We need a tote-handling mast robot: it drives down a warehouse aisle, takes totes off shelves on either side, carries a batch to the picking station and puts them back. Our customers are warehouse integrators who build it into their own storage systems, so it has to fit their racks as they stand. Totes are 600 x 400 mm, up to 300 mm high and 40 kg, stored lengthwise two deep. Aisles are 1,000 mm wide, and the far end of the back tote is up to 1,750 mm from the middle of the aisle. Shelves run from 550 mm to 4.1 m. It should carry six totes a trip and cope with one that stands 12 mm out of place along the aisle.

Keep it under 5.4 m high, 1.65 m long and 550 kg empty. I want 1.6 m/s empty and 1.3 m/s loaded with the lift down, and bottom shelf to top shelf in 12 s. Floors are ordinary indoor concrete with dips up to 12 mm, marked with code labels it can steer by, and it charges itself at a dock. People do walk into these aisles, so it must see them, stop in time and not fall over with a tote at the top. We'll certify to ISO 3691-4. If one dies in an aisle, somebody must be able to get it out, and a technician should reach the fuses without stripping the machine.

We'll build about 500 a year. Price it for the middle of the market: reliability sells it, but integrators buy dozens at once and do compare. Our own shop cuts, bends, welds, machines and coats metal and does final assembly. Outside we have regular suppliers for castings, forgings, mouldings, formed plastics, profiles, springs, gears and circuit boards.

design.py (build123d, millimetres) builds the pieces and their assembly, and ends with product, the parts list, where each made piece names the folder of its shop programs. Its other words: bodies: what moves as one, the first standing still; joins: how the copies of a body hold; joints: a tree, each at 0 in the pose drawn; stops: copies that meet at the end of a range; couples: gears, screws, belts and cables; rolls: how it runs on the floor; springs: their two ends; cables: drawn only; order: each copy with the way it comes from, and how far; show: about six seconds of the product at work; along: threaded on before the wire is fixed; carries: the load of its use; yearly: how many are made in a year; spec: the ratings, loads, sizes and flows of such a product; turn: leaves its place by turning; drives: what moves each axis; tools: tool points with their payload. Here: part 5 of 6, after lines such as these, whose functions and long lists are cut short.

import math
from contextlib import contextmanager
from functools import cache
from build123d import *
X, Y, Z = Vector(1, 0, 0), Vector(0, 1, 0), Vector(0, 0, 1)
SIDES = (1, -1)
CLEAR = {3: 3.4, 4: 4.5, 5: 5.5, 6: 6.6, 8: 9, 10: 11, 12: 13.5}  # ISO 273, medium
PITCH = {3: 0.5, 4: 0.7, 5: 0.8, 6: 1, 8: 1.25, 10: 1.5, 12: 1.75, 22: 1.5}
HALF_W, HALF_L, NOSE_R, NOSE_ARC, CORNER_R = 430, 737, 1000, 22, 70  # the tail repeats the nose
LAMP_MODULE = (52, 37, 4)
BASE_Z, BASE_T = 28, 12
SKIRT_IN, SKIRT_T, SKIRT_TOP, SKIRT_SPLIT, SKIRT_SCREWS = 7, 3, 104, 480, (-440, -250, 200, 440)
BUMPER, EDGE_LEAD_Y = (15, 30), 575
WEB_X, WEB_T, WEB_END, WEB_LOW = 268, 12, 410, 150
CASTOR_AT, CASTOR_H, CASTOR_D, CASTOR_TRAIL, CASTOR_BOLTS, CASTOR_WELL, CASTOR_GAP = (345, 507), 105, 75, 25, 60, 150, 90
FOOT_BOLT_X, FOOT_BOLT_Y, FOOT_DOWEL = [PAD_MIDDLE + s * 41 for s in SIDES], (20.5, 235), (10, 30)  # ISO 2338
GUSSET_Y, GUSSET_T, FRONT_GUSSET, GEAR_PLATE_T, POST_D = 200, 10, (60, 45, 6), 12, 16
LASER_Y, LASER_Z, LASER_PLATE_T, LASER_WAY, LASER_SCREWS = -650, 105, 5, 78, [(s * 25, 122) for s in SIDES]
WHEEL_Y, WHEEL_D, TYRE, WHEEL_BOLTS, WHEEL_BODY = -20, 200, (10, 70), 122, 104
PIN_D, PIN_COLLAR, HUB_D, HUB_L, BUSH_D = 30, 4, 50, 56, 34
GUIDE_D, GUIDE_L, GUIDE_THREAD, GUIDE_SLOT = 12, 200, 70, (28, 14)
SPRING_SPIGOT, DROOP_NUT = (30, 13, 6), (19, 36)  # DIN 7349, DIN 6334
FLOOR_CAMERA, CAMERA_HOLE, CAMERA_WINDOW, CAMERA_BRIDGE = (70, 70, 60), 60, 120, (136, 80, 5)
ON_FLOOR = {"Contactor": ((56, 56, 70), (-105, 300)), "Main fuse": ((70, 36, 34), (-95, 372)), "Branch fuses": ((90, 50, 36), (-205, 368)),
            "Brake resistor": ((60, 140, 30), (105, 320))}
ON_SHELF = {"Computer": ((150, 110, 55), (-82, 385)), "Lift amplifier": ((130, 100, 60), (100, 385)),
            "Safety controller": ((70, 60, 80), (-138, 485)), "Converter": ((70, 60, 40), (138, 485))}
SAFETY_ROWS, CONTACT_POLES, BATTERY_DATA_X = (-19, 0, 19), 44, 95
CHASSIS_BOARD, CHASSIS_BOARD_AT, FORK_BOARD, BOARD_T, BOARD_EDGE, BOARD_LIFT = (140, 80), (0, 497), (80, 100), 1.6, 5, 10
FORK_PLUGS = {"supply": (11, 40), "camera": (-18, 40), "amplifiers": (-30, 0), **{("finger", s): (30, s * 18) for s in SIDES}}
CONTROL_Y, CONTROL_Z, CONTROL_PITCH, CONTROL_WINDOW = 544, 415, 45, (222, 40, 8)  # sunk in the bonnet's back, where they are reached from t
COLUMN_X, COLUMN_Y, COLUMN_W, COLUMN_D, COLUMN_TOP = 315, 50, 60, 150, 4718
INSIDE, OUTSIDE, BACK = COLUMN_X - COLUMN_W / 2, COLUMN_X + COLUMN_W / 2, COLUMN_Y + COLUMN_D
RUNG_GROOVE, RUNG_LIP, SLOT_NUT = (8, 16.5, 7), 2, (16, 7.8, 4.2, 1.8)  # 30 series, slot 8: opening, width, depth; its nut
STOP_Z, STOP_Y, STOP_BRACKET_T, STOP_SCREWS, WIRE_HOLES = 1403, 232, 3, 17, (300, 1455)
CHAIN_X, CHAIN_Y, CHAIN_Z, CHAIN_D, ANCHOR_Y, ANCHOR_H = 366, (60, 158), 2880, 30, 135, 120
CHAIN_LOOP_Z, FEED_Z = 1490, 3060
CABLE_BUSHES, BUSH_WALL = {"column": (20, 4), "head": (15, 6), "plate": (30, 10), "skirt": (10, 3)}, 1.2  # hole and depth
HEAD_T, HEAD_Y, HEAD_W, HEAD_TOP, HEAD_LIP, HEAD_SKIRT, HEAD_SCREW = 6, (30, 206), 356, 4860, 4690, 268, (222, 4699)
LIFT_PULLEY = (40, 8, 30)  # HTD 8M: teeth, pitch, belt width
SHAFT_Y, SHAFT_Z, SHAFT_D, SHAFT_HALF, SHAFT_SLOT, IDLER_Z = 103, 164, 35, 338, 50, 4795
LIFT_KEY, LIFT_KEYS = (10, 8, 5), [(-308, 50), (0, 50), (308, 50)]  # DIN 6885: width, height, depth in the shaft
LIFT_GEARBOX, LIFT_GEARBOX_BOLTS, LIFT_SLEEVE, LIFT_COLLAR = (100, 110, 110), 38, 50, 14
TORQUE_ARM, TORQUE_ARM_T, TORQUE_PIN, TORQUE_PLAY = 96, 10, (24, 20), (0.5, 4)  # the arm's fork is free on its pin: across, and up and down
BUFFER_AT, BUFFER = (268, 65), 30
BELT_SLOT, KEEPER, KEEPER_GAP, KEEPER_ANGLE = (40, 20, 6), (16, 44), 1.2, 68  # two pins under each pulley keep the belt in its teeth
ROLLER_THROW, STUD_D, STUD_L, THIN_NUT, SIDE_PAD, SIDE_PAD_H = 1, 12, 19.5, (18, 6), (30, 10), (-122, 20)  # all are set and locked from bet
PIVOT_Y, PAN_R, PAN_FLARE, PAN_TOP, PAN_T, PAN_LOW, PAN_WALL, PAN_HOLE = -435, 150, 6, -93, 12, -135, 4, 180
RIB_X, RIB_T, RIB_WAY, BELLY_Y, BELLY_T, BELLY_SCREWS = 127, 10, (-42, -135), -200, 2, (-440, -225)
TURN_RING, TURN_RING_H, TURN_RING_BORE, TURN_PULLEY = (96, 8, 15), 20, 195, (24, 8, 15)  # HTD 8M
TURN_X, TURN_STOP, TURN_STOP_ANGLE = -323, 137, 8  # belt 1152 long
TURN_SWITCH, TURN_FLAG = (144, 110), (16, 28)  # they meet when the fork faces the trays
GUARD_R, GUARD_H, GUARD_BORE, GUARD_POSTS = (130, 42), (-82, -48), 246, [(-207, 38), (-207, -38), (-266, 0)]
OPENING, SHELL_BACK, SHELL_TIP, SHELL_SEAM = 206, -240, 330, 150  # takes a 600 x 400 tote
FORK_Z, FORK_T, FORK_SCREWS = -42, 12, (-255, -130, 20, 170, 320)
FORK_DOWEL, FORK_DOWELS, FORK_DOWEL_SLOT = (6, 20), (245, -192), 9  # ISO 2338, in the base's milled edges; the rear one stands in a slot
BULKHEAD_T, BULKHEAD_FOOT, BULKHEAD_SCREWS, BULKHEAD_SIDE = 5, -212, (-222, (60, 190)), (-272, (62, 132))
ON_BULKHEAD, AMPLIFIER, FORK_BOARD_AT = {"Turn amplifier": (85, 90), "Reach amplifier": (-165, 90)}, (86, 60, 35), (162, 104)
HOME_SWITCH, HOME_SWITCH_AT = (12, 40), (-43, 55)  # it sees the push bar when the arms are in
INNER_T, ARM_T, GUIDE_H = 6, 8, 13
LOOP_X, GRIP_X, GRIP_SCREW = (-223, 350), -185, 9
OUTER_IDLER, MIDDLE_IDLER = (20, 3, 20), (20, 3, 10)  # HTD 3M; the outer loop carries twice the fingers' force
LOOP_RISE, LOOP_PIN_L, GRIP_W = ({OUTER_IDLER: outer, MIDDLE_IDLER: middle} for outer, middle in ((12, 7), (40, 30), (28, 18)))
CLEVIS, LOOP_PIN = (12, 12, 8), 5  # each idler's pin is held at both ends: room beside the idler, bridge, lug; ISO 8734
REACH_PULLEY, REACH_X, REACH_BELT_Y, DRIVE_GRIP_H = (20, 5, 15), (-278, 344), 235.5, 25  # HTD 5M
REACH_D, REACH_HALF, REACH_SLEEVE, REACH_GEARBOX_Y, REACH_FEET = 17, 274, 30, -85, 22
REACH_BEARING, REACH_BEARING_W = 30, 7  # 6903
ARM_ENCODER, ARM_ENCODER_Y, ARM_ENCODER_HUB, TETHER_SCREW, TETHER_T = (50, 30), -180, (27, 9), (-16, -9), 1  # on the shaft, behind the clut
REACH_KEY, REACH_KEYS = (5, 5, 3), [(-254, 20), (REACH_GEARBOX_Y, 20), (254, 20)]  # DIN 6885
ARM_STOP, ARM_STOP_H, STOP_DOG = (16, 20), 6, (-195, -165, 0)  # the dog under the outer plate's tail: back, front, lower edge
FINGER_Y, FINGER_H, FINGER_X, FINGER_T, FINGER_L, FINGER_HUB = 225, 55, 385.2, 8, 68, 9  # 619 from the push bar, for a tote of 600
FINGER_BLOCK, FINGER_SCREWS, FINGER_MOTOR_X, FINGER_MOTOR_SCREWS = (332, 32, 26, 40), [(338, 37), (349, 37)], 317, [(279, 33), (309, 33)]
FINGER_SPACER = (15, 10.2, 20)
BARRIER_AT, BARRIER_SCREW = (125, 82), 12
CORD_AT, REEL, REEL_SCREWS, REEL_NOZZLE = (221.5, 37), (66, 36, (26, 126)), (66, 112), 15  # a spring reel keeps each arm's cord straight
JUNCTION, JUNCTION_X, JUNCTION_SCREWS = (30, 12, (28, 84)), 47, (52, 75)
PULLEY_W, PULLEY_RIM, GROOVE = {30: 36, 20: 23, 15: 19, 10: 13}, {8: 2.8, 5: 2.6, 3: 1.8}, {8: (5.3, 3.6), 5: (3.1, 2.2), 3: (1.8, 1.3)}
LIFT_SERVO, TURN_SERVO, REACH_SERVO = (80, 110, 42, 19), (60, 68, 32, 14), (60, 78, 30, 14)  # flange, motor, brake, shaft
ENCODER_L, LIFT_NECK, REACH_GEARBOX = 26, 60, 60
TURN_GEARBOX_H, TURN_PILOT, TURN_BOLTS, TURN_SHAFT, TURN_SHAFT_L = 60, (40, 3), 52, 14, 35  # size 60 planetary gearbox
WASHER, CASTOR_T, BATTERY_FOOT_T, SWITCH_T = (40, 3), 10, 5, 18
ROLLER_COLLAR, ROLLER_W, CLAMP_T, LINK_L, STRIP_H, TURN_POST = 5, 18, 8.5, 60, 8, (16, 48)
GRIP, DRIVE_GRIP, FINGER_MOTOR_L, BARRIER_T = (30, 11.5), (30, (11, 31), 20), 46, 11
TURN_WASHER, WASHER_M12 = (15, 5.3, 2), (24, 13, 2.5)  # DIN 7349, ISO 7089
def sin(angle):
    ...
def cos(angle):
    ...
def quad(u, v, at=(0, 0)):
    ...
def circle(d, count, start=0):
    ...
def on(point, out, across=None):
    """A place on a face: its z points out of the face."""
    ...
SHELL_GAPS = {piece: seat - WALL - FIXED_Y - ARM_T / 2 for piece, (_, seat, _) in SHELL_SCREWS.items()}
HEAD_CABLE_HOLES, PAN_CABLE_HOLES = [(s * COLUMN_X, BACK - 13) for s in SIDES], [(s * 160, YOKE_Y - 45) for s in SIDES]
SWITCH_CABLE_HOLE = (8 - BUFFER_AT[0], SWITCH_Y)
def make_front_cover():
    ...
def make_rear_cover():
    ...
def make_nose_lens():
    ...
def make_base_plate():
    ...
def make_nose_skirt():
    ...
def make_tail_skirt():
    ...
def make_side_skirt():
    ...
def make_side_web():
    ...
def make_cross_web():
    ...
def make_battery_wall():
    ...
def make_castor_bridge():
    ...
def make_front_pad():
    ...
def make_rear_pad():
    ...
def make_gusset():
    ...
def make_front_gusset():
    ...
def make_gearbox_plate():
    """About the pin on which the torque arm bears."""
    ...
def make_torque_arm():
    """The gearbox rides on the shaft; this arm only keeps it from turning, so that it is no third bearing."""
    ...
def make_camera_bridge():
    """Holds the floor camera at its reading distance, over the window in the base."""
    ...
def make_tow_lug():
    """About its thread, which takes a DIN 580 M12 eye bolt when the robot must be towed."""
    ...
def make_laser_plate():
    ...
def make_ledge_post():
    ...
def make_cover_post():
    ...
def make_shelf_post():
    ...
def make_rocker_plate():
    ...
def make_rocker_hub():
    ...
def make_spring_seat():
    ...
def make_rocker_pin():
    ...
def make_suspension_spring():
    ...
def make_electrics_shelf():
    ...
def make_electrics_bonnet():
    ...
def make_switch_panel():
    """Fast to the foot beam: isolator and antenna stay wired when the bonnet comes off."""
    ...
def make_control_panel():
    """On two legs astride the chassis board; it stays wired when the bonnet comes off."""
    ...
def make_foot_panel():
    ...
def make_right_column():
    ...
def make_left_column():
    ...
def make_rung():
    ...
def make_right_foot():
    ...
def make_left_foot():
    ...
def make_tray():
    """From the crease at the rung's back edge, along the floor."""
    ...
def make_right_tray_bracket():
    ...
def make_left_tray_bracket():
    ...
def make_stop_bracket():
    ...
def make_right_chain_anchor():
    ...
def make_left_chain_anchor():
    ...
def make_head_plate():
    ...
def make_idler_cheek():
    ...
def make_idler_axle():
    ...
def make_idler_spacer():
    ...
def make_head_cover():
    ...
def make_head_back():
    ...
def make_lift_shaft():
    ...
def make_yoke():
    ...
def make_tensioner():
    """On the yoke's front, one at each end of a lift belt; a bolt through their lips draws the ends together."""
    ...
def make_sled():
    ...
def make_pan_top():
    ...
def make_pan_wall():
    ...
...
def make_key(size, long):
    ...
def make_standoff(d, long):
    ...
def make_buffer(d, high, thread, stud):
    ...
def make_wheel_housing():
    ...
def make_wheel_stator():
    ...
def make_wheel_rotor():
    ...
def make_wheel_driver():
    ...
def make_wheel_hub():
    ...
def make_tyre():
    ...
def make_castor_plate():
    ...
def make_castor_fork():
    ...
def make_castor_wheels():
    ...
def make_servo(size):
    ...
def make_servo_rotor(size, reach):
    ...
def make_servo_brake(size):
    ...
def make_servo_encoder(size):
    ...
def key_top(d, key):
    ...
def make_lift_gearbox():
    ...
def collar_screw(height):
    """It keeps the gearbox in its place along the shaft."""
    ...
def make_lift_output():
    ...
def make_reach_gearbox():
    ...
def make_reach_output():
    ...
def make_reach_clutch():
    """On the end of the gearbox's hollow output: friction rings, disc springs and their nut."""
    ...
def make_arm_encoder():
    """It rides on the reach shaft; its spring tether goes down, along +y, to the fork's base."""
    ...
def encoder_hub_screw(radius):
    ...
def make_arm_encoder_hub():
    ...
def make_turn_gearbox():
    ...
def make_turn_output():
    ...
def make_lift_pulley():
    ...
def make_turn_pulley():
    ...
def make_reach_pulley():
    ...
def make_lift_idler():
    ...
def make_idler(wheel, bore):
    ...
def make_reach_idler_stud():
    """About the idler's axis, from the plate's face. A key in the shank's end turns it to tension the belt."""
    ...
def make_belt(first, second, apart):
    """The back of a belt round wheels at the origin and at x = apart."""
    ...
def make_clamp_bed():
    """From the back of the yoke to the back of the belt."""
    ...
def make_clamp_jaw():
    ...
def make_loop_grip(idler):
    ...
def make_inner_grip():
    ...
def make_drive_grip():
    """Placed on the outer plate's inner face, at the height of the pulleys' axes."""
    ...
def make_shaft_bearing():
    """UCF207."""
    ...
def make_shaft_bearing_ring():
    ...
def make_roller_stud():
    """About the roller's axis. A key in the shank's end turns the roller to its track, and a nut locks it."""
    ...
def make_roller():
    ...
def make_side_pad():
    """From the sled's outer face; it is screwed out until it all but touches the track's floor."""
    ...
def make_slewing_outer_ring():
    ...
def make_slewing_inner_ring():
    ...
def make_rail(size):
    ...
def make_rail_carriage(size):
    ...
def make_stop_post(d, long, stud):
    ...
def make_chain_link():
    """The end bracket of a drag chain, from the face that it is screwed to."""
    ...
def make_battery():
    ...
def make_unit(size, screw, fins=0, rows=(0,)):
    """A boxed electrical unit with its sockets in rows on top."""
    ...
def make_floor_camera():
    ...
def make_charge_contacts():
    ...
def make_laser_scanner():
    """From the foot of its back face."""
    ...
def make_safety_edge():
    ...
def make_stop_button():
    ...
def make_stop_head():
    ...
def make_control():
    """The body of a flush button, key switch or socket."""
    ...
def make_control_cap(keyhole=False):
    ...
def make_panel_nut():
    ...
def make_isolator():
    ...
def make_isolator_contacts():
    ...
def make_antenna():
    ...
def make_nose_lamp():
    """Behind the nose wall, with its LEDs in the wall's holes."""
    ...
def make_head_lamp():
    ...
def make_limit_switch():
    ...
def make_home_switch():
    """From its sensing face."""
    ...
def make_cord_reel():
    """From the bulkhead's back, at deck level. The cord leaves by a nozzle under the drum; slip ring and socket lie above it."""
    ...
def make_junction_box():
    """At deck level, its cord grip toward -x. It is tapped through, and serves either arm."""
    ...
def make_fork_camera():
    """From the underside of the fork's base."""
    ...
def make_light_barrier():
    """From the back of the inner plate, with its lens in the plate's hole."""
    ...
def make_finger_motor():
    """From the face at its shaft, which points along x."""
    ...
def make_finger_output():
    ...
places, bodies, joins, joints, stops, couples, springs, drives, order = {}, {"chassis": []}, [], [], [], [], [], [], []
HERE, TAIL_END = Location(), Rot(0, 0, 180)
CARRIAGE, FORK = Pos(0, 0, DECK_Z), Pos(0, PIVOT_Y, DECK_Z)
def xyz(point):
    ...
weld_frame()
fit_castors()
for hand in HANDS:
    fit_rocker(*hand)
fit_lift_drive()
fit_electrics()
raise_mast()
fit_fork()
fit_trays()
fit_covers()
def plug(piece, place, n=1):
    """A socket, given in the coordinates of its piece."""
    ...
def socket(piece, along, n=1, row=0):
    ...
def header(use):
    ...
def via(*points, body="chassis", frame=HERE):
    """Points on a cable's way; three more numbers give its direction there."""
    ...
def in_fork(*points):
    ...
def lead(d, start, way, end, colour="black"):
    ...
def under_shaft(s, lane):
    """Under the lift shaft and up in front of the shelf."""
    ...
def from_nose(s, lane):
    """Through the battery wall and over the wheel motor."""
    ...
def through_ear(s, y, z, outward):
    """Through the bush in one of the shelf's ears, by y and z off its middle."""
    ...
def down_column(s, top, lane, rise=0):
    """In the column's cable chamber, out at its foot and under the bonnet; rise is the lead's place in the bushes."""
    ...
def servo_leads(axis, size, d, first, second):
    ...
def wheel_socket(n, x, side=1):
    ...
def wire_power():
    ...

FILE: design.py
def wire_sensors():
    safety = lambda k: socket("Safety controller", 8 * k - 16, row=SAFETY_ROWS[1])
    scanner = on((0, -19, -STRIP_H), -Z)
    lead(5, plug("Laser scanner", scanner, 1), via((0, LASER_Y + 2, LASER_WAY, 0, 1, 0), (0, -WEB_END, 75, 0, 1, 0), (120, -365, 90)) + from_nose(1, -9) + via((-50, 475, 415)), safety(5))
    lead(5, plug("Laser scanner", scanner, 2), via((0, -LASER_Y - 2, LASER_WAY, 0, -1, 0), (-20, 580, 100), (-110, 440, 195), (-160, 285, 232), (-170, 275, 310), (-172, 345, 418), (-166, 470, 412)), safety(-1))
    lead(4, plug("Stop button", on((0, 0, -40), -Z), 3), via((350, -450, 170), (255, -420, 150)) + from_nose(1, -3) + via((-55, 482, 410)), safety(4))
    edge, past_castor = on((HALF_W - SKIRT_IN, -EDGE_LEAD_Y, -BUMPER[1] / 2), -X), ((406, -573, 101), (399, -558, 122), (386, -520, 128))
    lead(4, plug("Safety edge", edge, 1), via(*past_castor, (330, -440, 140), (255, -395, 130)) + from_nose(1, 3) + via((-60, 489, 405)), safety(3))
    lead(4, plug("Safety edge", edge, 2), via(*past_castor, frame=TAIL_END) + via((-335, 462, 150), (-265, 400, 185), (-190, 285, 220), (-178, 275, 310), (-165, 400, 420), (-156, 470, 415)), safety(0))
    lead(5, plug("Floor camera", Pos(0, 0, FLOOR_CAMERA[2] + STRIP_H)), via((-22, -12, 204), (-80, 48, 200), (-80, 120, 218), (-72, 255, 260), (-58, 320, 380)), socket("Computer", 40))
    lead(4, plug("Antenna", on((0, 0, -14), -Z)), via((232, 242, 398), (180, 262, 380), (40, 335, 425)), socket("Computer", 20))
    for n, s in enumerate(SIDES, 1):
        x, hole = s * COLUMN_X, via((s * (COLUMN_X + 2.5), BACK - 13, COLUMN_TOP + HEAD_T, 0, 0, -1))
        lead(4, plug("Stop button", on((0, 0, -40), -Z), n), via((s * 288, STOP_Y, STOP_Z + 25), (s * 305, BACK + 24, WIRE_HOLES[1]), (x, BACK, WIRE_HOLES[1], 0, -1, 0))
             + down_column(s, WIRE_HOLES[1] - 35, 8, 4) + via((s * 120, 350, 420), *[(0, 412, 430)] * (s > 0), (-128, 468, 412)), safety(3 - n))
        lead(4, plug("Nose lamp", on((0, 0, -LAMP_MODULE[2]), -Z), n), via((s * 285, -490, 160), (s * 245, -410, 140)) + from_nose(s, 9) + via((s * 25, 445, 395)), header(("nose", s)))
        round_idler = via((s * 312, 43, 4795, -s, 0, 0), (s * 276, 48, 4785), (s * 262, SHAFT_Y, 4764), (s * 274, 168, 4764), (s * 305, 186, 4756))
        lead(4, plug("Head lamp", on((0, 0, 0), -Z), n), round_idler + hole + down_column(s, COLUMN_TOP - 40, 0, 6) + via((s * 110, 345, 432), (s * 20, 490, 400)), header(("head", s)))
    lead(4, plug("Limit switch", on((0, -15, SWITCH_T / 2), -Y), 1), via((-268, 205, 328)) + through_ear(-1, 4, 9, -1) + via((-150, 275, 362), (-95, 350, 415), (-45, 490, 390)), header(("limit", -1)))
    lead(4, plug("Limit switch", on((28, 0, SWITCH_T / 2), X), 2), via((*SWITCH_CABLE_HOLE, COLUMN_TOP, 0, 0, 1), (-275, 165, 4755), (-302, 185, 4750), (2.5 - COLUMN_X, BACK - 13, COLUMN_TOP + HEAD_T, 0, 0, -1))
         + down_column(-1, COLUMN_TOP - 40, -8, 4) + via((-100, 345, 436), (35, 490, 405)), header(("limit", 1)))


def wire_controls():
    back, safety = lambda piece, x=0, n=1: plug(piece, on((x, 0, -36), -Z), n), lambda along: socket("Safety controller", along, row=SAFETY_ROWS[2])
    flange, long, brake, _ = LIFT_SERVO
    lead(5, plug("Lift encoder", on((-6, flange / 2 + 8, long + brake + 12), Y)),
         via((118, 350, 190), (108, 268, 262), (100, 268, 345), (70, 330, 420), (-20, 400, 436), (-120, 470, 434), (-154, 500, 410)), safety(-17), "green")
    lead(5, back("Service socket", -4), via((-108, 484, 415), (-128, 496, 398)), safety(7))
    lead(4, back("Service socket", 4), via((-69, 492, CONTROL_Z, 1, 0, 0)), back("Mode switch", -7))
    lead(4, back("Mode switch", -2), via((-66, 480, 428), (-118, 480, 428), (-137, 498, 402)), safety(-1))
    lead(4, back("Reset button"), via((60, 472, 434), (-20, 470, 440), (-100, 474, 438), (-143, 498, 412)), safety(-9))
    lead(4, back("Mode switch", 5), via((-22, 492, CONTROL_Z, 1, 0, 0)), back("Release button", -6))
    lead(4, plug("Mode switch", on((1.5, 6, -36), -Z)), via((-32, 486, 390, 0, 0, -1)), header("release"), "yellow")  # for the reach brake
    lead(4, back("Release button", 6), via((22, 492, CONTROL_Z, 1, 0, 0)), back("Release button", -5, 2))
    lead(4, back("Release button"), via((30, 455, 408), (90, 402, 385)), socket("Lift amplifier", -1), "yellow")
    lead(4, back("Release button", 3, 2), via((80, 450, 420), (160, 380, 428)) + under_shaft(1, 20)[::-1] + via((142, 8, 140), (158, -50, 114)), wheel_socket(1, -6, -1), "yellow")
    lead(4, wheel_socket(1, 6, -1), via((150, -40, 85), (100, 36, 54), (0, 52, 50), (-100, 36, 54), (-150, -40, 85)), wheel_socket(2, 6, -1), "yellow")


def chain_end(copy, x, way):
    return plug("Chain bracket", on((x, way * LINK_L / 2, CHAIN_D / 2), way * Y), copy)


def by_chain(d, n, lane, source, below, above, load, colour="black"):
    """From the bonnet up a column to a drag chain's fixed end, and from its moving end under the pan and up through the hub."""
    s = SIDES[n - 1]
    x, z, bow = CHAIN_X + lane, FEED_Z + 0.6 * lane, (CHAIN_X - COLUMN_X) / 2
    entry = via((s * x, CHAIN_Y[1], z - 45, 0, 0, 1), (s * x, BACK + 5, z, 0, 1, 0), (s * (x - bow), BACK + 5 + bow, z, -s, 0, 0), (s * (COLUMN_X + 0.8 * lane), BACK + 2, z, 0, -1, 0))
    lead(d, chain_end(n + 2, s * lane, 1), entry + down_column(s, FEED_Z - 50, 1.4 * lane, -3) + below, source, colour)
    pan = [(s * (x - 2), 34, 71, 0, -1, 0), (s * (x - 6), 8, 45, 0, 0, -1), (s * (x - 10), 10, -35), (s * 312, 12 - lane, -76), (s * 205, -2 - lane, -62)]
    pan += [(s * PAN_CABLE_HOLES[0][0], PAN_CABLE_HOLES[0][1] - lane, PAN_TOP - 5, 0, 0, -1), (s * RIB_X, RIB_WAY[0] - lane, RIB_WAY[1], -s, 0, 0)]
    pan += [(s * (u + lane), y, h) for u, y, h in ((60, -120, -125), (25, -300, -120), (15, PIVOT_Y + 40, -118), (12, PIVOT_Y + 10, -80))]
    lead(d, chain_end(n, s * lane, -1), via(*pan, body="carriage", frame=CARRIAGE) + above, load, colour)

def wire_fork():
    amplifier, board = lambda n, along: socket("Fork amplifier", along, n), lambda use: plug("Fork board", Pos(*FORK_PLUGS[use], BOARD_T))
    camera, to_bulkhead = lambda y: plug("Fork camera", on((-18, y, -15), -X)), lambda y: in_fork((-20, y, -35), (-70, 2 * y, -18), (SHELL_BACK, y, -19, -1, 0, 0))
    bend, middle = (CHAIN_Y[1] - CHAIN_Y[0]) / 2, sum(CHAIN_Y) / 2
    for n, s in enumerate(SIDES, 1):
        for x in (-7, 7):
            loop = via(*((s * CHAIN_X + x, middle + bend * cos(a), CHAIN_LOOP_Z - bend * sin(a), 0, -sin(a), -cos(a)) for a in (0, 90, 180)))
            lead(16, chain_end(n + 2, x, -1), loop, chain_end(n, x, 1))
    by_chain(8, 1, -3, socket("Branch fuses", -9), via((70, 262, 310), (-60, 258, 240), (-180, 276, 205), (-210, 335, 178)),
             to_bulkhead(-9) + in_fork((-262, 8, 14), (-276, 42, 20), (-320, 60, 16), (-330, 80, 42)), amplifier(1, -30))
    by_chain(8, 2, -4, header("fork"), via((-120, 310, 400), (30, 430, 412)), to_bulkhead(9) + in_fork((-258, 22, 0), (-270, 66, 18), (-298, 150, 40)), board("supply"))
    by_chain(6, 2, 5, socket("Computer", -40), via((-128, 330, 388)), in_fork((20, -6, -35), (67, -18, -17), (150, -24, -20), (240, -14, -26), (290, -8, -53)), camera(-8), "blue")
    lead(5, camera(8), in_fork((290, 10, -53), (240, 30, -22), (90, 100, -20), (-90, 100, -20), (SHELL_BACK, 22, -19, -1, 0, 0), (-264, 58, -19), (-292, 108, -15), (-302, 138, 30)), board("camera"))
    lead(4, plug("Limit switch", on((0, 15, SWITCH_T / 2), Y), 3), in_fork((176, 110, -51, 1, 0, 0), (192, 110, -35, 0, 0, 1), (176, 110, -20, -1, 0, 0), (-90, 108, -20, -1, 0, 0), (-200, 35, -13), (SHELL_BACK, 17, -13, -1, 0, 0), (-262, 50, -14), (-300, 80, -12), (-332, 88, 30), (-322, 86, 68)), amplifier(1, -19))
    round_motors = lambda h: in_fork((-335, 76, h), (-362, 35, h), (-365, -10, h), (-348, -95, h - 4))
    lead(6, amplifier(1, 33), round_motors(123) + in_fork((-324, -156, 112)), amplifier(2, 20))
    lead(5, amplifier(1, 24), round_motors(114) + in_fork((-324, -156, 102)), amplifier(2, 10), "violet")
    lead(5, board("amplifiers"), in_fork((-296, 130, 105), (-314, 106, 105)), amplifier(1, 15), "violet")
    servo_leads("Turn", TURN_SERVO, 7, (amplifier(1, -8), in_fork((-315, 74, 74))), (amplifier(1, 6), in_fork((-316, 70, 112))))
    servo_leads("Reach", REACH_SERVO, 7, (amplifier(2, -4), in_fork((-324, -156, 86), (-346, -112, 88))), (amplifier(2, 33), in_fork((-318, -156, 128), (-338, -110, 146))))
    by_chain(5, 1, 5, socket("Safety controller", -25, row=SAFETY_ROWS[2]), via((120, 330, 415), (10, 385, 440), (-100, 445, 440), (-160, 494, 415)),
             to_bulkhead(-18) + in_fork((-275, -36, -18), (-308, -43, 0), (-310, -43, 38)), plug("Home switch", on((0, 0, -HOME_SWITCH[1]), -Z)), "yellow")
    lead(4, plug("Arm encoder", on((-ARM_ENCODER[0] / 2 - 6, 0, ARM_ENCODER[1] / 2), -X)), in_fork((-328, -165, 26, 0, 0, 1)), amplifier(2, -30), "green")
    ways = in_fork((-286, 193, 98), (-298, 198, 134)), in_fork((-292, 180, 128), (-332, 112, 134)) + round_motors(134)[1:] + in_fork((-312, -170, 142))
    for n, (s, way) in enumerate(zip(SIDES, ways), 1):
        (y, h), (long, deep, _), x = CORD_AT, JUNCTION, -REEL[0] / 4
        lead(5, board(("finger", s)), way + in_fork((-280, s * 208, 152)), plug("Cord reel", Pos(x, 0, REEL[2][1]), n))
        lead(5, plug("Cord reel", on((BULKHEAD_T, 0, h), X), n), [], plug("Junction box", on((-long / 2 - 10, s * (y - OPENING - INNER_T - deep / 2), h), -X), n))
        lead(4, plug("Junction box", on((long / 2, -s * 2, FINGER_H - 15), X), n), [], plug("Finger motor", on((-FINGER_MOTOR_L, -s * 9, -15), -X), n))  # tied to the plate
        lead(3, plug("Junction box", on((long / 2, 0, BARRIER_AT[1] - 6), X), n), [], plug("Light barrier", on((-BARRIER_SCREW - 5, 0, BARRIER_T / 2), -X), n))


wire_power()
wire_sensors()
wire_controls()
wire_fork()

if __name__ == "__main__":
    assembly = Compound(children=[
        *[place * make_base_plate() for place in places["Base plate"]],  # Base plate
        *[place * make_side_web() for place in places["Side web"]],  # Side web
        *[place * make_cross_web() for place in places["Cross web"]],  # Cross web
        *[place * make_battery_wall() for place in places["Battery wall"]],  # Battery wall
        *[place * make_castor_bridge() for place in places["Castor bridge"]],  # Castor bridge
        *[place * make_gearbox_plate() for place in places["Gearbox plate"]],  # Gearbox plate
        *[place * make_stop_post(*TORQUE_PIN, GEAR_PLATE_T) for place in places["Torque pin"]],  # Torque pin
        *[place * make_torque_arm() for place in places["Torque arm"]],  # Torque arm
        *[place * make_camera_bridge() for place in places["Camera bridge"]],  # Camera bridge
        *[place * make_tow_lug() for place in places["Tow lug"]],  # Tow lug
        *[place * make_laser_plate() for place in places["Laser plate"]],  # Laser plate
        *[place * make_ledge_post() for place in places["Ledge post"]],  # Ledge post
        *[place * make_cover_post() for place in places["Cover post"]],  # Cover post
        *[place * make_shelf_post() for place in places["Shelf post"]],  # Shelf post
        *[place * make_gusset() for place in places["Gusset"]],  # Gusset
        *[place * make_front_gusset() for place in places["Front gusset"]],  # Front gusset
        *[place * make_front_pad() for place in places["Front pad"]],  # Front pad
        *[place * make_rear_pad() for place in places["Rear pad"]],  # Rear pad
        *[place * make_rocker_pin() for place in places["Rocker pin"]],  # Rocker pin
        *[place * make_nose_skirt() for place in places["Nose skirt"]],  # Nose skirt
        *[place * make_safety_edge() for place in places["Safety edge"]],  # Safety edge
        *[place * make_tail_skirt() for place in places["Tail skirt"]],  # Tail skirt
        *[place * make_stop_post(*KEEPER, WEB_T - 1) for place in places["Belt keeper"]],  # Belt keeper
        *[place * make_castor_plate() for place in places["Castor plate"]],  # Castor plate
        *[place * make_castor_fork() for place in places["Castor fork"]],  # Castor fork
        *[place * make_castor_wheels() for place in places["Castor wheels"]],  # Castor wheels
        *[place * make_rocker_plate() for place in places["Rocker plate"]],  # Rocker plate
        *[place * make_rocker_hub() for place in places["Rocker hub"]],  # Rocker hub
        *[place * make_spring_seat() for place in places["Spring seat"]],  # Spring seat
        *[place * make_bush(PIN_D, BUSH_D, 26, 42, 2) for place in places["Rocker bush"]],  # Rocker bush
        *[place * make_wheel_housing() for place in places["Wheel housing"]],  # Wheel housing
        *[place * make_wheel_stator() for place in places["Wheel stator"]],  # Wheel stator
        *[place * make_wheel_driver() for place in places["Wheel driver"]],  # Wheel driver
        *[place * make_wheel_rotor() for place in places["Wheel rotor"]],  # Wheel rotor
        *[place * make_wheel_hub() for place in places["Wheel hub"]],  # Wheel hub
        *[place * make_tyre() for place in places["Tyre"]],  # Tyre
        *[place * make_ring(WASHER[0], CLEAR[8], WASHER[1]) for place in places["End washer"]],  # End washer
        *[place * make_suspension_spring() for place in places["Suspension spring"]],  # Suspension spring
        *[place * make_ring(*SPRING_SPIGOT) for place in places["Spring spigot"]],  # Spring spigot
        *[place * make_guide_bolt() for place in places["Guide bolt"]],  # Guide bolt
        *[place * make_nut(GUIDE_D, *DROOP_NUT) for place in places["Droop nut"]],  # Droop nut
        *[place * make_side_skirt() for place in places["Side skirt"]],  # Side skirt
        *[place * make_lift_shaft() for place in places["Lift shaft"]],  # Lift shaft
        *[place * make_key(LIFT_KEY, LIFT_KEYS[0][1]) for place in places["Lift key"]],  # Lift key
        *[place * make_lift_gearbox() for place in places["Lift gearbox"]],  # Lift gearbox
        *[place * make_lift_output() for place in places["Lift gearbox output"]],  # Lift gearbox output
        *[place * make_servo(LIFT_SERVO) for place in places["Lift motor"]],  # Lift motor
        *[place * make_servo_brake(LIFT_SERVO) for place in places["Lift brake"]],  # Lift brake
        *[place * make_servo_encoder(LIFT_SERVO) for place in places["Lift encoder"]],  # Lift encoder
        *[place * make_servo_rotor(LIFT_SERVO, (LIFT_GEARBOX[0] - LIFT_SLEEVE) / 2 + LIFT_NECK - 1) for place in places["Lift rotor"]],  # Lift rotor
        *[place * make_shaft_bearing() for place in places["Shaft bearing"]],  # Shaft bearing
        *[place * make_shaft_bearing_ring() for place in places["Shaft bearing ring"]],  # Shaft bearing ring
        *[place * make_lift_pulley() for place in places["Lift pulley"]],  # Lift pulley
        *[place * make_battery() for place in places["Battery"]],  # Battery
        *[place * make_floor_camera() for place in places["Floor camera"]],  # Floor camera
        *[place * make_charge_contacts() for place in places["Charge contacts"]],  # Charge contacts
        *[place * make_unit(ON_FLOOR["Contactor"][0], 5) for place in places["Contactor"]],  # Contactor
        *[place * make_unit(ON_FLOOR["Main fuse"][0], 5) for place in places["Main fuse"]],  # Main fuse
        *[place * make_unit(ON_FLOOR["Branch fuses"][0], 5) for place in places["Branch fuses"]],  # Branch fuses
        *[place * make_unit(ON_FLOOR["Brake resistor"][0], 5, 6) for place in places["Brake resistor"]],  # Brake resistor
        *[place * make_laser_scanner() for place in places["Laser scanner"]],  # Laser scanner
        *[place * make_electrics_shelf() for place in places["Electrics shelf"]],  # Electrics shelf
        *[place * make_unit(ON_SHELF["Computer"][0], 4, 14) for place in places["Computer"]],  # Computer
        *[place * make_unit(ON_SHELF["Lift amplifier"][0], 4, 12) for place in places["Lift amplifier"]],  # Lift amplifier
        *[place * make_unit(ON_SHELF["Safety controller"][0], 4, rows=SAFETY_ROWS) for place in places["Safety controller"]],  # Safety controller
        *[place * make_unit(ON_SHELF["Converter"][0], 4, 7) for place in places["Converter"]],  # Converter
        *[place * make_standoff(3, BOARD_LIFT) for place in places["Board standoff"]],  # Board standoff
        *[place * make_chassis_board() for place in places["Chassis board"]],  # Chassis board
        *[place * make_control_panel() for place in places["Control panel"]],  # Control panel
        *[place * make_control() for place in places["Service socket"]],  # Service socket
        *[place * make_control_cap() for place in places["Service socket cap"]],  # Service socket cap
        *[place * make_control() for place in places["Mode switch"]],  # Mode switch
        *[place * make_control_cap(True) for place in places["Mode switch cap"]],  # Mode switch cap
        *[place * make_control() for place in places["Release button"]],  # Release button
        *[place * make_control_cap() for place in places["Release button cap"]],  # Release button cap
        *[place * make_control() for place in places["Reset button"]],  # Reset button
        *[place * make_control_cap() for place in places["Reset button cap"]],  # Reset button cap
        *[place * make_panel_nut() for place in places["Control nut"]],  # Control nut
        *[place * make_right_column() for place in places["Right column"]],  # Right column
        *[place * make_rung() for place in places["Rung"]],  # Rung
        *[place * make_slot_nut() for place in places["Slot nut"]],  # Slot nut
        *[place * make_left_column() for place in places["Left column"]],  # Left column
        *[place * make_cable_bush(*CABLE_BUSHES["column"]) for place in places["Column cable bush"]],  # Column cable bush
        *[place * make_right_foot() for place in places["Right foot"]],  # Right foot
        *[place * make_left_foot() for place in places["Left foot"]],  # Left foot
        *[place * make_buffer(BUFFER, BUFFER, 8, 16) for place in places["Lift buffer"]],  # Lift buffer
        *[place * make_limit_switch() for place in places["Limit switch"]],  # Limit switch
        *[place * make_yoke() for place in places["Yoke"]],  # Yoke
        *[place * make_pan_top() for place in places["Pan top"]],  # Pan top
        *[place * make_pan_rib() for place in places["Pan rib"]],  # Pan rib
        *[place * make_pan_wall() for place in places["Pan wall"]],  # Pan wall
        *[place * make_cable_bush(*CABLE_BUSHES["plate"]) for place in places["Plate cable bush"]],  # Plate cable bush
        *[place * make_cable_bush(*CABLE_BUSHES["skirt"]) for place in places["Skirt cable bush"]],  # Skirt cable bush
        *[place * make_belly_plate() for place in places["Belly plate"]],  # Belly plate
        *[place * make_sled() for place in places["Sled"]],  # Sled
        *[place * make_belly_post() for place in places["Belly post"]],  # Belly post
        *[place * make_clamp_bed() for place in places["Belt clamp bed"]],  # Belt clamp bed
        *[place * make_clamp_jaw() for place in places["Belt clamp jaw"]],  # Belt clamp jaw
        *[place * make_tensioner() for place in places["Tensioner"]],  # Tensioner
        *[place * make_roller_stud() for place in places["Roller stud"]],  # Roller stud
        *[place * make_roller() for place in places["Guide roller"]],  # Guide roller
        *[place * make_side_pad() for place in places["Side pad"]],  # Side pad
        *[place * make_chain_link() for place in places["Chain bracket"]],  # Chain bracket
        *[place * make_head_plate() for place in places["Head plate"]],  # Head plate
        *[place * make_idler_cheek() for place in places["Idler cheek"]],  # Idler cheek
        *[place * make_cable_bush(*CABLE_BUSHES["head"]) for place in places["Head cable bush"]],  # Head cable bush
        *[place * make_lift_idler() for place in places["Lift idler"]],  # Lift idler
        *[place * make_ring(42, 27.1, 12) for place in places["Idler bearing outer ring"]],  # Idler bearing outer ring
        *[place * make_ring(27, 20, 12) for place in places["Idler bearing inner ring"]],  # Idler bearing inner ring
        *[place * make_idler_spacer() for place in places["Idler spacer"]],  # Idler spacer
        *[place * make_idler_axle() for place in places["Idler axle"]],  # Idler axle
        *[place * make_dowel(*FOOT_DOWEL) for place in places["Foot dowel"]],  # Foot dowel
        *[place * make_belt(LIFT_PULLEY, LIFT_PULLEY, IDLER_Z - SHAFT_Z) for place in places["Lift belt"]],  # Lift belt
        *[place * make_right_chain_anchor() for place in places["Right chain anchor"]],  # Right chain anchor
        *[place * make_stop_bracket() for place in places["Stop bracket"]],  # Stop bracket
        *[place * make_stop_button() for place in places["Stop button"]],  # Stop button
        *[place * make_stop_head() for place in places["Stop button head"]],  # Stop button head
        *[place * make_panel_nut() for place in places["Stop button nut"]],  # Stop button nut
        *[place * make_left_chain_anchor() for place in places["Left chain anchor"]],  # Left chain anchor
        *[place * make_head_cover() for place in places["Head cover"]],  # Head cover
        *[place * make_head_back() for place in places["Head back"]],  # Head back
        *[place * make_head_lamp() for place in places["Head lamp"]],  # Head lamp
        *[place * make_slewing_outer_ring() for place in places["Slewing outer ring"]],  # Slewing outer ring
        *[place * make_slewing_inner_ring() for place in places["Slewing inner ring"]],  # Slewing inner ring
        *[place * make_turn_ring() for place in places["Turn ring"]],  # Turn ring
        *[place * make_fork_hub() for place in places["Fork hub"]],  # Fork hub
        *[place * make_fork_base() for place in places["Fork base"]],  # Fork base
        *[place * make_dowel(*FORK_DOWEL) for place in places["Fork dowel"]],  # Fork dowel
        *[place * make_stop_post(*TURN_POST, FORK_T - 1) for place in places["Stop post"]],  # Stop post
        *[place * make_stop_post(*TURN_FLAG, PAN_T - 1) for place in places["Turn flag"]],  # Turn flag
        *[place * make_fork_camera() for place in places["Fork camera"]],  # Fork camera
        *[place * make_turn_plate() for place in places["Turn plate"]],  # Turn plate
        *[place * make_turn_gearbox() for place in places["Turn gearbox"]],  # Turn gearbox
        *[place * make_turn_output() for place in places["Turn gearbox output"]],  # Turn gearbox output
        *[place * make_servo(TURN_SERVO) for place in places["Turn motor"]],  # Turn motor
        *[place * make_servo_brake(TURN_SERVO) for place in places["Turn brake"]],  # Turn brake
        *[place * make_servo_encoder(TURN_SERVO) for place in places["Turn encoder"]],  # Turn encoder
        *[place * make_servo_rotor(TURN_SERVO, TURN_GEARBOX_H - 24.2) for place in places["Turn rotor"]],  # Turn rotor
        *[place * make_turn_pulley() for place in places["Turn pulley"]],  # Turn pulley
        *[place * make_reach_shaft() for place in places["Reach shaft"]],  # Reach shaft
        *[place * make_key(REACH_KEY, REACH_KEYS[0][1]) for place in places["Reach key"]],  # Reach key
        *[place * make_reach_gearbox() for place in places["Reach gearbox"]],  # Reach gearbox
        *[place * make_reach_output() for place in places["Reach gearbox output"]],  # Reach gearbox output
        *[place * make_reach_clutch() for place in places["Reach clutch"]],  # Reach clutch
        *[place * make_arm_encoder() for place in places["Arm encoder"]],  # Arm encoder
        *[place * make_arm_encoder_hub() for place in places["Arm encoder hub"]],  # Arm encoder hub
        *[place * make_servo(REACH_SERVO) for place in places["Reach motor"]],  # Reach motor
        *[place * make_servo_brake(REACH_SERVO) for place in places["Reach brake"]],  # Reach brake
        *[place * make_servo_encoder(REACH_SERVO) for place in places["Reach encoder"]],  # Reach encoder
        *[place * make_servo_rotor(REACH_SERVO, (REACH_GEARBOX - REACH_SLEEVE) / 2 - 1) for place in places["Reach rotor"]],  # Reach rotor
        *[place * make_reach_pulley() for place in places["Reach pulley"]],  # Reach pulley
        *[place * make_bulkhead() for place in places["Bulkhead"]],  # Bulkhead
        *[place * make_cord_reel() for place in places["Cord reel"]],  # Cord reel
        *[place * make_home_switch() for place in places["Home switch"]],  # Home switch
        *[place * make_nut(HOME_SWITCH[0], 17, 4) for place in places["Home switch nut"]],  # Home switch nut
        *[place * make_unit(AMPLIFIER, 4, 8) for place in places["Fork amplifier"]],  # Fork amplifier
        *[place * make_fork_board() for place in places["Fork board"]],  # Fork board
        *[place * make_left_fixed_plate() for place in places["Left fixed plate"]],  # Left fixed plate
        *[place * make_right_fixed_plate() for place in places["Right fixed plate"]],  # Right fixed plate
        *[place * make_loop_grip(MIDDLE_IDLER) for place in places["Loop clamp"]],  # Loop clamp
        *[place * make_loop_grip(OUTER_IDLER) for place in places["Outer loop clamp"]],  # Outer loop clamp
        *[place * make_inner_grip() for place in places["Inner loop clamp"]],  # Inner loop clamp
        *[place * make_stop_post(*ARM_STOP, ARM_T) for place in places["Arm stop"]],  # Arm stop
        *[place * make_reach_idler_stud() for place in places["Reach idler stud"]],  # Reach idler stud
        *[place * make_idler(REACH_PULLEY, 12) for place in places["Reach idler"]],  # Reach idler
        *[place * make_ring(REACH_BEARING, 21.3, REACH_BEARING_W) for place in places["Reach bearing outer ring"]],  # Reach bearing outer ring
        *[place * make_ring(21.2, REACH_D, REACH_BEARING_W) for place in places["Reach bearing inner ring"]],  # Reach bearing inner ring
        *[place * make_push_bar() for place in places["Push bar"]],  # Push bar
        *[place * make_left_inner_plate() for place in places["Left inner plate"]],  # Left inner plate
        *[place * make_right_inner_plate() for place in places["Right inner plate"]],  # Right inner plate
        *[place * make_light_barrier() for place in places["Light barrier"]],  # Light barrier
        *[place * make_junction_box() for place in places["Junction box"]],  # Junction box
        *[place * make_arm_tip() for place in places["Arm tip"]],  # Arm tip
        *[place * make_rail(12) for place in places["Rail 12"]],  # Rail 12
        *[place * make_rail(15) for place in places["Rail 15"]],  # Rail 15
        *[place * make_rail_carriage(12) for place in places["Rail carriage 12"]],  # Rail carriage 12
        *[place * make_rail_carriage(15) for place in places["Rail carriage 15"]],  # Rail carriage 15
        *[place * make_finger_block() for place in places["Finger block"]],  # Finger block
        *[place * make_bush(10, 12, 10, 18, 1) for place in places["Finger bush"]],  # Finger bush
        *[place * make_finger_shaft() for place in places["Finger shaft"]],  # Finger shaft
        *[place * make_ring(*FINGER_SPACER) for place in places["Finger spacer"]],  # Finger spacer
        *[place * make_finger() for place in places["Finger"]],  # Finger
        *[place * make_spring_pin_pin() for place in places["Finger pin"]],  # Finger pin
        *[place * make_finger_motor() for place in places["Finger motor"]],  # Finger motor
        *[place * make_finger_output() for place in places["Finger motor output"]],  # Finger motor output
        *[place * make_left_middle_plate() for place in places["Left middle plate"]],  # Left middle plate
        *[place * make_right_middle_plate() for place in places["Right middle plate"]],  # Right middle plate
        *[place * make_dowel(LOOP_PIN, LOOP_PIN_L[MIDDLE_IDLER]) for place in places["Loop idler pin"]],  # Loop idler pin
        *[place * make_dowel(LOOP_PIN, LOOP_PIN_L[OUTER_IDLER]) for place in places["Outer loop idler pin"]],  # Outer loop idler pin
        *[place * make_idler(MIDDLE_IDLER, LOOP_PIN) for place in places["Loop idler"]],  # Loop idler
        *[place * make_idler(OUTER_IDLER, LOOP_PIN) for place in places["Outer loop idler"]],  # Outer loop idler
        *[place * make_left_outer_plate() for place in places["Left outer plate"]],  # Left outer plate
        *[place * make_right_outer_plate() for place in places["Right outer plate"]],  # Right outer plate
        *[place * make_drive_grip() for place in places["Reach belt clamp"]],  # Reach belt clamp
        *[place * make_belt(REACH_PULLEY, REACH_PULLEY, REACH_X[1] - REACH_X[0]) for place in places["Reach belt"]],  # Reach belt
        *[place * make_belt(MIDDLE_IDLER, MIDDLE_IDLER, LOOP_X[1] - LOOP_X[0]) for place in places["Arm loop"]],  # Arm loop
        *[place * make_belt(OUTER_IDLER, OUTER_IDLER, LOOP_X[1] - LOOP_X[0]) for place in places["Outer loop"]],  # Outer loop
        *[place * make_belt(TURN_RING, TURN_PULLEY, -TURN_X) for place in places["Turn belt"]],  # Turn belt
        *[place * make_deck_bearer() for place in places["Deck bearer"]],  # Deck bearer
        *[place * make_tote_deck() for place in places["Tote deck"]],  # Tote deck
        *[place * make_standoff(4, FORK_Z - GUARD_H[0]) for place in places["Guard standoff"]],  # Guard standoff
        *[place * make_guard_floor() for place in places["Guard floor"]],  # Guard floor
        *[place * make_guard_wall() for place in places["Guard wall"]],  # Guard wall
        *[place * make_standoff(4, SHELL_GAPS["Shell standoff"]) for place in places["Shell standoff"]],  # Shell standoff
        *[place * make_standoff(4, SHELL_GAPS["Shell tip standoff"]) for place in places["Shell tip standoff"]],  # Shell tip standoff
        *[place * make_left_shell() for place in places["Left shell"]],  # Left shell
        *[place * make_right_shell() for place in places["Right shell"]],  # Right shell
        *[place * make_fork_hood() for place in places["Fork hood"]],  # Fork hood
        *[place * make_foot_panel() for place in places["Foot panel"]],  # Foot panel
        *[place * make_flange_nut() for place in places["Flange nut"]],  # Flange nut
        *[place * make_front_cover() for place in places["Front cover"]],  # Front cover
        *[place * make_nose_lamp() for place in places["Nose lamp"]],  # Nose lamp
        *[place * make_nose_lens() for place in places["Nose lens"]],  # Nose lens
        *[place * make_rear_cover() for place in places["Rear cover"]],  # Rear cover
        *[place * make_electrics_bonnet() for place in places["Electrics bonnet"]],  # Electrics bonnet
        *[place * make_corner_bracket() for place in places["Corner bracket"]],  # Corner bracket
        *[place * make_switch_panel() for place in places["Switch panel"]],  # Switch panel
        *[place * make_isolator() for place in places["Isolator"]],  # Isolator
        *[place * make_isolator_contacts() for place in places["Isolator contacts"]],  # Isolator contacts
        *[place * make_antenna() for place in places["Antenna"]],  # Antenna
        *[place * make_panel_nut() for place in places["Antenna nut"]],  # Antenna nut
        *[place * make_tray() for place in places["Tray"]],  # Tray
        *[place * make_right_tray_bracket() for place in places["Right tray bracket"]],  # Right tray bracket
        *[place * make_left_tray_bracket() for place in places["Left tray bracket"]],  # Left tray bracket
        *[place * make_flange_bolt(55) for place in places["Flange bolt M6x55"]],  # Flange bolt M6x55
        *[place * make_nut(8, 13, 6.8) for place in places["Nut M8"]],  # Nut M8
        *[place * make_nut(STUD_D, *THIN_NUT) for place in places["Thin nut M12"]],  # Thin nut M12
        *[place * make_ring(*TURN_WASHER) for place in places["Thick washer M5"]],  # Thick washer M5
        *[place * make_ring(*WASHER_M12) for place in places["Washer M12"]],  # Washer M12
        *[place * make_button_screw(3, 6) for place in places["Button screw M3x6"]],  # Button screw M3x6
        *[place * make_button_screw(4, 8) for place in places["Button screw M4x8"]],  # Button screw M4x8
        *[place * make_button_screw(4, 12) for place in places["Button screw M4x12"]],  # Button screw M4x12
        *[place * make_button_screw(5, 8) for place in places["Button screw M5x8"]],  # Button screw M5x8
        *[place * make_button_screw(5, 12) for place in places["Button screw M5x12"]],  # Button screw M5x12
        *[place * make_button_screw(6, 8) for place in places["Button screw M6x8"]],  # Button screw M6x8
        *[place * make_button_screw(6, 10) for place in places["Button screw M6x10"]],  # Button screw M6x10
        *[place * make_button_screw(6, 12) for place in places["Button screw M6x12"]],  # Button screw M6x12
        *[place * make_cap_screw(3, 8) for place in places["Cap screw M3x8"]],  # Cap screw M3x8
        *[place * make_cap_screw(3, 10) for place in places["Cap screw M3x10"]],  # Cap screw M3x10
        *[place * make_cap_screw(4, 8) for place in places["Cap screw M4x8"]],  # Cap screw M4x8
        *[place * make_cap_screw(4, 12) for place in places["Cap screw M4x12"]],  # Cap screw M4x12
        *[place * make_cap_screw(4, 20) for place in places["Cap screw M4x20"]],  # Cap screw M4x20
        *[place * make_cap_screw(4, 25) for place in places["Cap screw M4x25"]],  # Cap screw M4x25
        *[place * make_cap_screw(5, 12) for place in places["Cap screw M5x12"]],  # Cap screw M5x12
        *[place * make_cap_screw(5, 20) for place in places["Cap screw M5x20"]],  # Cap screw M5x20
        *[place * make_cap_screw(5, 30) for place in places["Cap screw M5x30"]],  # Cap screw M5x30
        *[place * make_cap_screw(6, 22) for place in places["Cap screw M6x22"]],  # Cap screw M6x22
        *[place * make_cap_screw(6, 35) for place in places["Cap screw M6x35"]],  # Cap screw M6x35
        *[place * make_cap_screw(8, 8) for place in places["Cap screw M8x8"]],  # Cap screw M8x8
        *[place * make_cap_screw(8, 16) for place in places["Cap screw M8x16"]],  # Cap screw M8x16
        *[place * make_cap_screw(8, 20) for place in places["Cap screw M8x20"]],  # Cap screw M8x20
        *[place * make_cap_screw(8, 25) for place in places["Cap screw M8x25"]],  # Cap screw M8x25
        *[place * make_cap_screw(8, 40) for place in places["Cap screw M8x40"]],  # Cap screw M8x40
        *[place * make_cap_screw(8, 50) for place in places["Cap screw M8x50"]],  # Cap screw M8x50
        *[place * make_cap_screw(8, 55) for place in places["Cap screw M8x55"]],  # Cap screw M8x55
        *[place * make_cap_screw(10, 30) for place in places["Cap screw M10x30"]],  # Cap screw M10x30
        *[place * make_cap_screw(12, 30) for place in places["Cap screw M12x30"]],  # Cap screw M12x30
        *[place * make_cap_screw(12, 40) for place in places["Cap screw M12x40"]],  # Cap screw M12x40
        *[place * make_sunk_screw(3, 10) for place in places["Countersunk screw M3x10"]],  # Countersunk screw M3x10
        *[place * make_sunk_screw(4, 10) for place in places["Countersunk screw M4x10"]],  # Countersunk screw M4x10
        *[place * make_sunk_screw(4, 16) for place in places["Countersunk screw M4x16"]],  # Countersunk screw M4x16
        *[place * make_sunk_screw(5, 12) for place in places["Countersunk screw M5x12"]],  # Countersunk screw M5x12
        *[place * make_sunk_screw(5, 40) for place in places["Countersunk screw M5x40"]],  # Countersunk screw M5x40
        *[place * make_sunk_screw(10, 45) for place in places["Countersunk screw M10x45"]],  # Countersunk screw M10x45

        *[place * make_collar_screw(4, 12, 9.4, 0.8) for place in places["Flanged screw M4x12"]],  # Flanged screw M4x12
        *[place * make_collar_screw(4, 16, 9.4, 0.8) for place in places["Flanged screw M4x16"]],  # Flanged screw M4x16
        *[place * make_set_screw(3, 5) for place in places["Set screw M3x5"]],  # Set screw M3x5
        *[place * make_set_screw(4, 4) for place in places["Set screw M4x4"]],  # Set screw M4x4
        *[place * make_set_screw(5, 6) for place in places["Set screw M5x6"]],  # Set screw M5x6
        *[place * make_set_screw(6, 6) for place in places["Set screw M6x6"]],  # Set screw M6x6
        *[place * make_set_screw(6, 12) for place in places["Set screw M6x12"]],  # Set screw M6x12
        *[place * make_set_screw(8, 8) for place in places["Set screw M8x8"]],  # Set screw M8x8
    ])


# The list of pieces

BLUE, BLACK, GREY, STEEL, ALLOY = "#3a4f96 paint", "black paint", "light grey paint", "mild steel S235", "aluminium 6061-T6"
SHEET, BRIGHT, BLACK_ALLOY = "steel DC01", "bright steel", "black anodised"
MADE = [
    (STEEL, BLACK, "Base plate, Side web, Cross web, Battery wall, Castor bridge, Camera bridge, Tow lug, Gearbox plate, Laser plate, Ledge post, Cover post, Shelf post, Gusset, Front gusset, Front pad, Rear pad, "
                   "Nose skirt, Tail skirt, Side skirt, Rocker plate, Spring seat, Right foot, Left foot, Right chain anchor, Left chain anchor, Push bar"),
    ("structural steel S355", BLACK, "Rocker pin, Rocker hub"),
    ("structural steel S355", "zinc steel", "Finger, Arm tip, Tensioner, Turn plate, Torque arm"),
    (STEEL, GREY, "Yoke, Pan top, Pan rib, Pan wall, Belly post, Sled, Head plate, Idler cheek, Stop bracket"),
    (SHEET, GREY, "Belly plate, Foot panel, Head cover, Head back"),
    (SHEET, BLACK, "Electrics bonnet, Switch panel, Control panel, Guard floor, Guard wall"),
    ("aluminium 5052-H32", "aluminium", "Electrics shelf"),
    ("aluminium 5052-H32", BLACK, "Bulkhead"),
    ("spring steel", "zinc steel", "Suspension spring"),
    ("steel C45", "blackened steel", "Lift shaft, Reach shaft, Idler axle, Idler spacer"),
    ("stainless steel 304", "stainless steel", "Tray, Right tray bracket, Left tray bracket"),
    ("alloy steel 42CrMo4", "blackened steel", "Finger shaft"),
    ("aluminium 6063-T6", "aluminium", "Right column, Left column, Rung, Deck bearer"),
    (ALLOY, "aluminium", "Turn ring, Fork hub, Finger block"),
    (ALLOY, BLACK_ALLOY, "Fork base, Left fixed plate, Right fixed plate, Left outer plate, Right outer plate, Left middle plate, Right middle plate, Left inner plate, Right inner plate"),
    ("HDPE", "black plastic", "Tote deck"),
    ("ABS", BLUE, "Front cover, Rear cover, Left shell, Right shell, Fork hood"),
    ("acrylic", "#dfe9e4 plastic", "Nose lens"),
    ("FR4", "green plastic", "Chassis board, Fork board"),
]
pieces = {name: {"folder": name.lower().replace(" ", "_"), "material": material, "finish": finish} for material, finish, names in MADE for name in names.split(", ")}


def tapped(d, depth, where):
    """Threads that go into the faces at these places."""
    return [{"male": False, "d": d, "pitch": PITCH[d], "from": xyz(p), "to": xyz(p * Pos(0, 0, -depth))} for p in (q if isinstance(q, Location) else Pos(*q) for q in where)]


def stud(d, long, start=(0, 0, 0), pitch=None):
    return [{"male": True, "d": d, "pitch": pitch or PITCH[d], "from": list(start), "to": [*start[:2], -long]}]


def buy(name, *parts):
    """A unit as it is sold; each of its parts has a piece's name, material, finish, grams and threads."""
    for piece, material, finish, grams, *threads in parts:
        pieces[piece] = {"bought": name, "material": material, "finish": finish, "grams": grams, **({"threads": sum(threads, [])} if threads else {})}


def servo_parts(axis, motor, rotor, brake=0):
    return [(f"{axis} motor", "aluminium", BLACK, motor), (f"{axis} rotor", "steel", BRIGHT, rotor), (f"{axis} encoder", "PA6", "black plastic", 80),
            *([(f"{axis} brake", "steel", "dark grey paint", brake)] if brake else [])]


def hub_screw(d, wheel, hub, bore, key):
    return tapped(d, hub[0] / 2 - key_top(bore, key), [on((hub[0] / 2, 0, (PULLEY_W[wheel[2]] + hub[1]) / 2), X)])


STANDARDS = {"Cap": "ISO4762", "Button": "ISO7380", "Countersunk": "ISO10642", "Set": "ISO4026"}
pieces |= {name: {"bought": f"{STANDARDS[name.split()[0]]} {name.split()[-1]}", "finish": "zinc steel"} for name in places if " screw M" in name and name.split()[0] in STANDARDS}
pieces |= {"Nut M8": {"bought": "ISO4032 M8"}, "Thin nut M12": {"bought": "ISO4035 M12"}, "Washer M12": {"bought": "ISO7089 M12"}}
pieces |= {f"{use} dowel": {"bought": f"ISO2338 {d}x{long}"} for use, (d, long) in (("Foot", FOOT_DOWEL), ("Fork", FORK_DOWEL))}
pieces |= {f"{use} bearing {ring} ring": {"bought": f"BEARING {size}"} for use, size in (("Idler", 6004), ("Reach", 6903)) for ring in ("inner", "outer")}
buy("hex flange bolt M6 x 55, threaded to the head, class 8.8, zinc plated, DIN 6921", ("Flange bolt M6x55", "steel", "zinc steel", 16, stud(6, 55)))
for long in (12, 16):
    buy(f"flanged button screw M4 x {long}, class 10.9, zinc plated, ISO 7380-2", (f"Flanged screw M4x{long}", "steel", "zinc steel", 2, stud(4, long)))
for piece, d, long in (("Board standoff", 3, BOARD_LIFT), *((name, 4, gap) for name, gap in SHELL_GAPS.items()), ("Guard standoff", 4, FORK_Z - GUARD_H[0])):
    buy(f"brass hexagon standoff M{d} x {long:g}, male-female", (piece, "brass", "brass", round(d * long / 14, 1), stud(d, d + 2), tapped(d, 8, [(0, 0, long)])))
for piece, long in (("Loop idler pin", LOOP_PIN_L[MIDDLE_IDLER]), ("Outer loop idler pin", LOOP_PIN_L[OUTER_IDLER])):
    buy(f"hardened dowel pin ISO 8734 {LOOP_PIN} x {long}, ground m6", (piece, "bearing steel", "ground steel", round(0.154 * long, 1)))
buy("spacer sleeve 10.2 x 15 x 20, steel", ("Finger spacer", "steel", "zinc steel", 15))
buy("slotted spring pin ISO 8752 3 x 16, heavy duty, 6.32 kN", ("Finger pin", "spring steel", "oiled spring steel", 0.528))
buy("thick washer DIN 7349 M5, 15 x 2, zinc steel", ("Thick washer M5", "steel", "zinc steel", 2.4))
buy("thick washer DIN 7349 M12, 30 x 6, zinc steel", ("Spring spigot", "steel", "zinc steel", 27))
buy("serrated flange nut M6, class 8, zinc plated, DIN 6923", ("Flange nut", "steel", "zinc steel", 4, tapped(6, 6, [(0, 0, 6)])))
buy("T-slot nut for profile 30, slot 8, M6, slide-in, steel", ("Slot nut", "steel", "zinc steel", 7, tapped(6, SLOT_NUT[2] + RUNG_LIP - 0.4, [(0, 0, RUNG_LIP - 0.4)])))
buy("corner bracket for profile 30, 30 x 30 x 28, die-cast", ("Corner bracket", "aluminium A380", "aluminium", 22))
buy("stud bolt M12 x 200 with hexagon socket, threads 12 and 70 long, class 8.8, zinc plated",
    ("Guide bolt", "steel", "zinc steel", 178, stud(GUIDE_D, BASE_T), stud(GUIDE_D, GUIDE_THREAD - GUIDE_L, (0, 0, GUIDE_L))))
buy("long hexagon nut DIN 6334 M12 x 36, zinc steel", ("Droop nut", "steel", "zinc steel", 60, tapped(GUIDE_D, DROOP_NUT[1], [(0, 0, DROOP_NUT[1])])))
buy("shaft end washer 40 x 3 for M8, zinc steel", ("End washer", "steel", "zinc steel", 28))
for piece, (d, long), thread in (("Stop post", TURN_POST, FORK_T - 1), ("Turn flag", TURN_FLAG, PAN_T - 1), ("Belt keeper", KEEPER, WEB_T - 1)):
    buy(f"stop bolt {d} x {long}, M8, hardened", (piece, "steel", "blackened steel", round(1.6 * long), stud(8, thread)))
buy("stop bolt 24 x 20, M12, hardened", ("Torque pin", "steel", "blackened steel", 78, stud(12, GEAR_PLATE_T)))
buy("buffer stop 16 x 20: polyurethane sleeve on a steel bolt M8", ("Arm stop", "steel", "#b9702a plastic", 16, stud(8, ARM_T)))
buy("parallel key DIN6885 A 10 x 8 x 50, steel C45", ("Lift key", "steel C45", BRIGHT, 30))
buy("parallel key DIN6885 A 5 x 5 x 20, steel C45", ("Reach key", "steel C45", BRIGHT, 3.7))
buy("flanged plain bush 30 x 34 x 26, flange 42, plastic", ("Rocker bush", "acetal (POM)", "dark grey plastic", 9))
buy("flanged plain bush 10 x 12 x 10, flange 18, plastic", ("Finger bush", "acetal (POM)", "dark grey plastic", 0.8))
for use, (d, deep) in CABLE_BUSHES.items():
    buy(f"push-in cable bush for hole {d}, {deep} long, nylon", (f"{use.capitalize()} cable bush", "PA6", "black plastic", round(d * deep / 200 + 0.3, 1)))
buy("rubber buffer 30 x 30, stud M8 x 16", ("Lift buffer", "rubber", "black rubber", 40, stud(8, 16)))
buy("AGV wheel drive 48 V 600 W: frameless motor, helical reducer 9:1, 3 N m brake, safe encoder, driver with STO, tyre 200 x 60, IP54",
    ("Wheel housing", "aluminium", BLACK, 2300, tapped(6, 8, [(*p, 8) for p in circle(WHEEL_BOLTS, 8)])), ("Wheel stator", "steel", "copper", 1500),
    ("Wheel rotor", "steel", BRIGHT, 1100), ("Wheel driver", "aluminium", BLACK, 700), ("Wheel hub", "steel", "aluminium", 4200), ("Tyre", "polyurethane", "#b9702a plastic", 720))
buy("twin-wheel AGV castor 75, height 105, plate 80 x 80, polyurethane, 300 kg",
    ("Castor plate", "steel", "zinc steel", 570, tapped(8, CASTOR_T, [(*p, 0) for p in quad(CASTOR_BOLTS / 2, CASTOR_BOLTS / 2)])),
    ("Castor fork", "steel", "zinc steel", 850), ("Castor wheels", "polyurethane", "#b9702a plastic", 780))
buy("right-angle planetary gearbox 30:1 and servo motor 48 V 1 kW, 3.2 N m, with 4 N m brake and safe multi-turn absolute encoder, hollow shaft 35", *servo_parts("Lift", 2000, 900, 900),
    ("Lift gearbox", "aluminium", "aluminium", 5600, tapped(8, 20, [on((LIFT_GEARBOX[2] / 2, *p), X) for p in quad(LIFT_GEARBOX_BOLTS, LIFT_GEARBOX_BOLTS)])),
    ("Lift gearbox output", "steel", BRIGHT, 1150, tapped(6, (LIFT_SLEEVE - SHAFT_D) / 2, [collar_screw(LIFT_SLEEVE / 2)])))
buy("planetary gearbox 25:1 and servo motor 48 V 200 W, 0.64 N m, with brake and absolute encoder, keyed shaft 14", *servo_parts("Turn", 600, 250, 350),
    ("Turn gearbox", "aluminium", "aluminium", 850, tapped(5, 8, [on((*p, 0), -Z) for p in circle(TURN_BOLTS, 4, 45)])), ("Turn gearbox output", "steel", BRIGHT, 250))
buy("right-angle gearbox 10:1 with slip clutch set to 14 N m, and servo motor 48 V 400 W, 1.27 N m, with brake and absolute encoder, hollow shaft 17",
    *servo_parts("Reach", 750, 350, 350), ("Reach clutch", "steel", "blackened steel", 90),
    ("Reach gearbox", "aluminium", "aluminium", 900, tapped(5, 12, [on((*p, -REACH_GEARBOX / 2), -Z) for p in quad(REACH_FEET, REACH_FEET)])), ("Reach gearbox output", "steel", BRIGHT, 150))
buy("multi-turn absolute encoder 24 V, SSI, hollow shaft 17, with spring tether", ("Arm encoder", "aluminium", BLACK, 130),
    ("Arm encoder hub", "steel", BRIGHT, 70, tapped(4, (ARM_ENCODER_HUB[0] - REACH_D) / 2, [encoder_hub_screw(ARM_ENCODER_HUB[0] / 2)])))
buy("flat DC gear motor 24 V 10 W, 1.5 N m, 50 rpm, with two position sensors",
    ("Finger motor", "zinc", "zinc steel", 130, tapped(4, FINGER_BLOCK[2], [on((x - FINGER_MOTOR_X, FINGER_BLOCK[2] / 2, h - FINGER_H), Y) for x, h in FINGER_MOTOR_SCREWS])), ("Finger motor output", "steel", BRIGHT, 5))
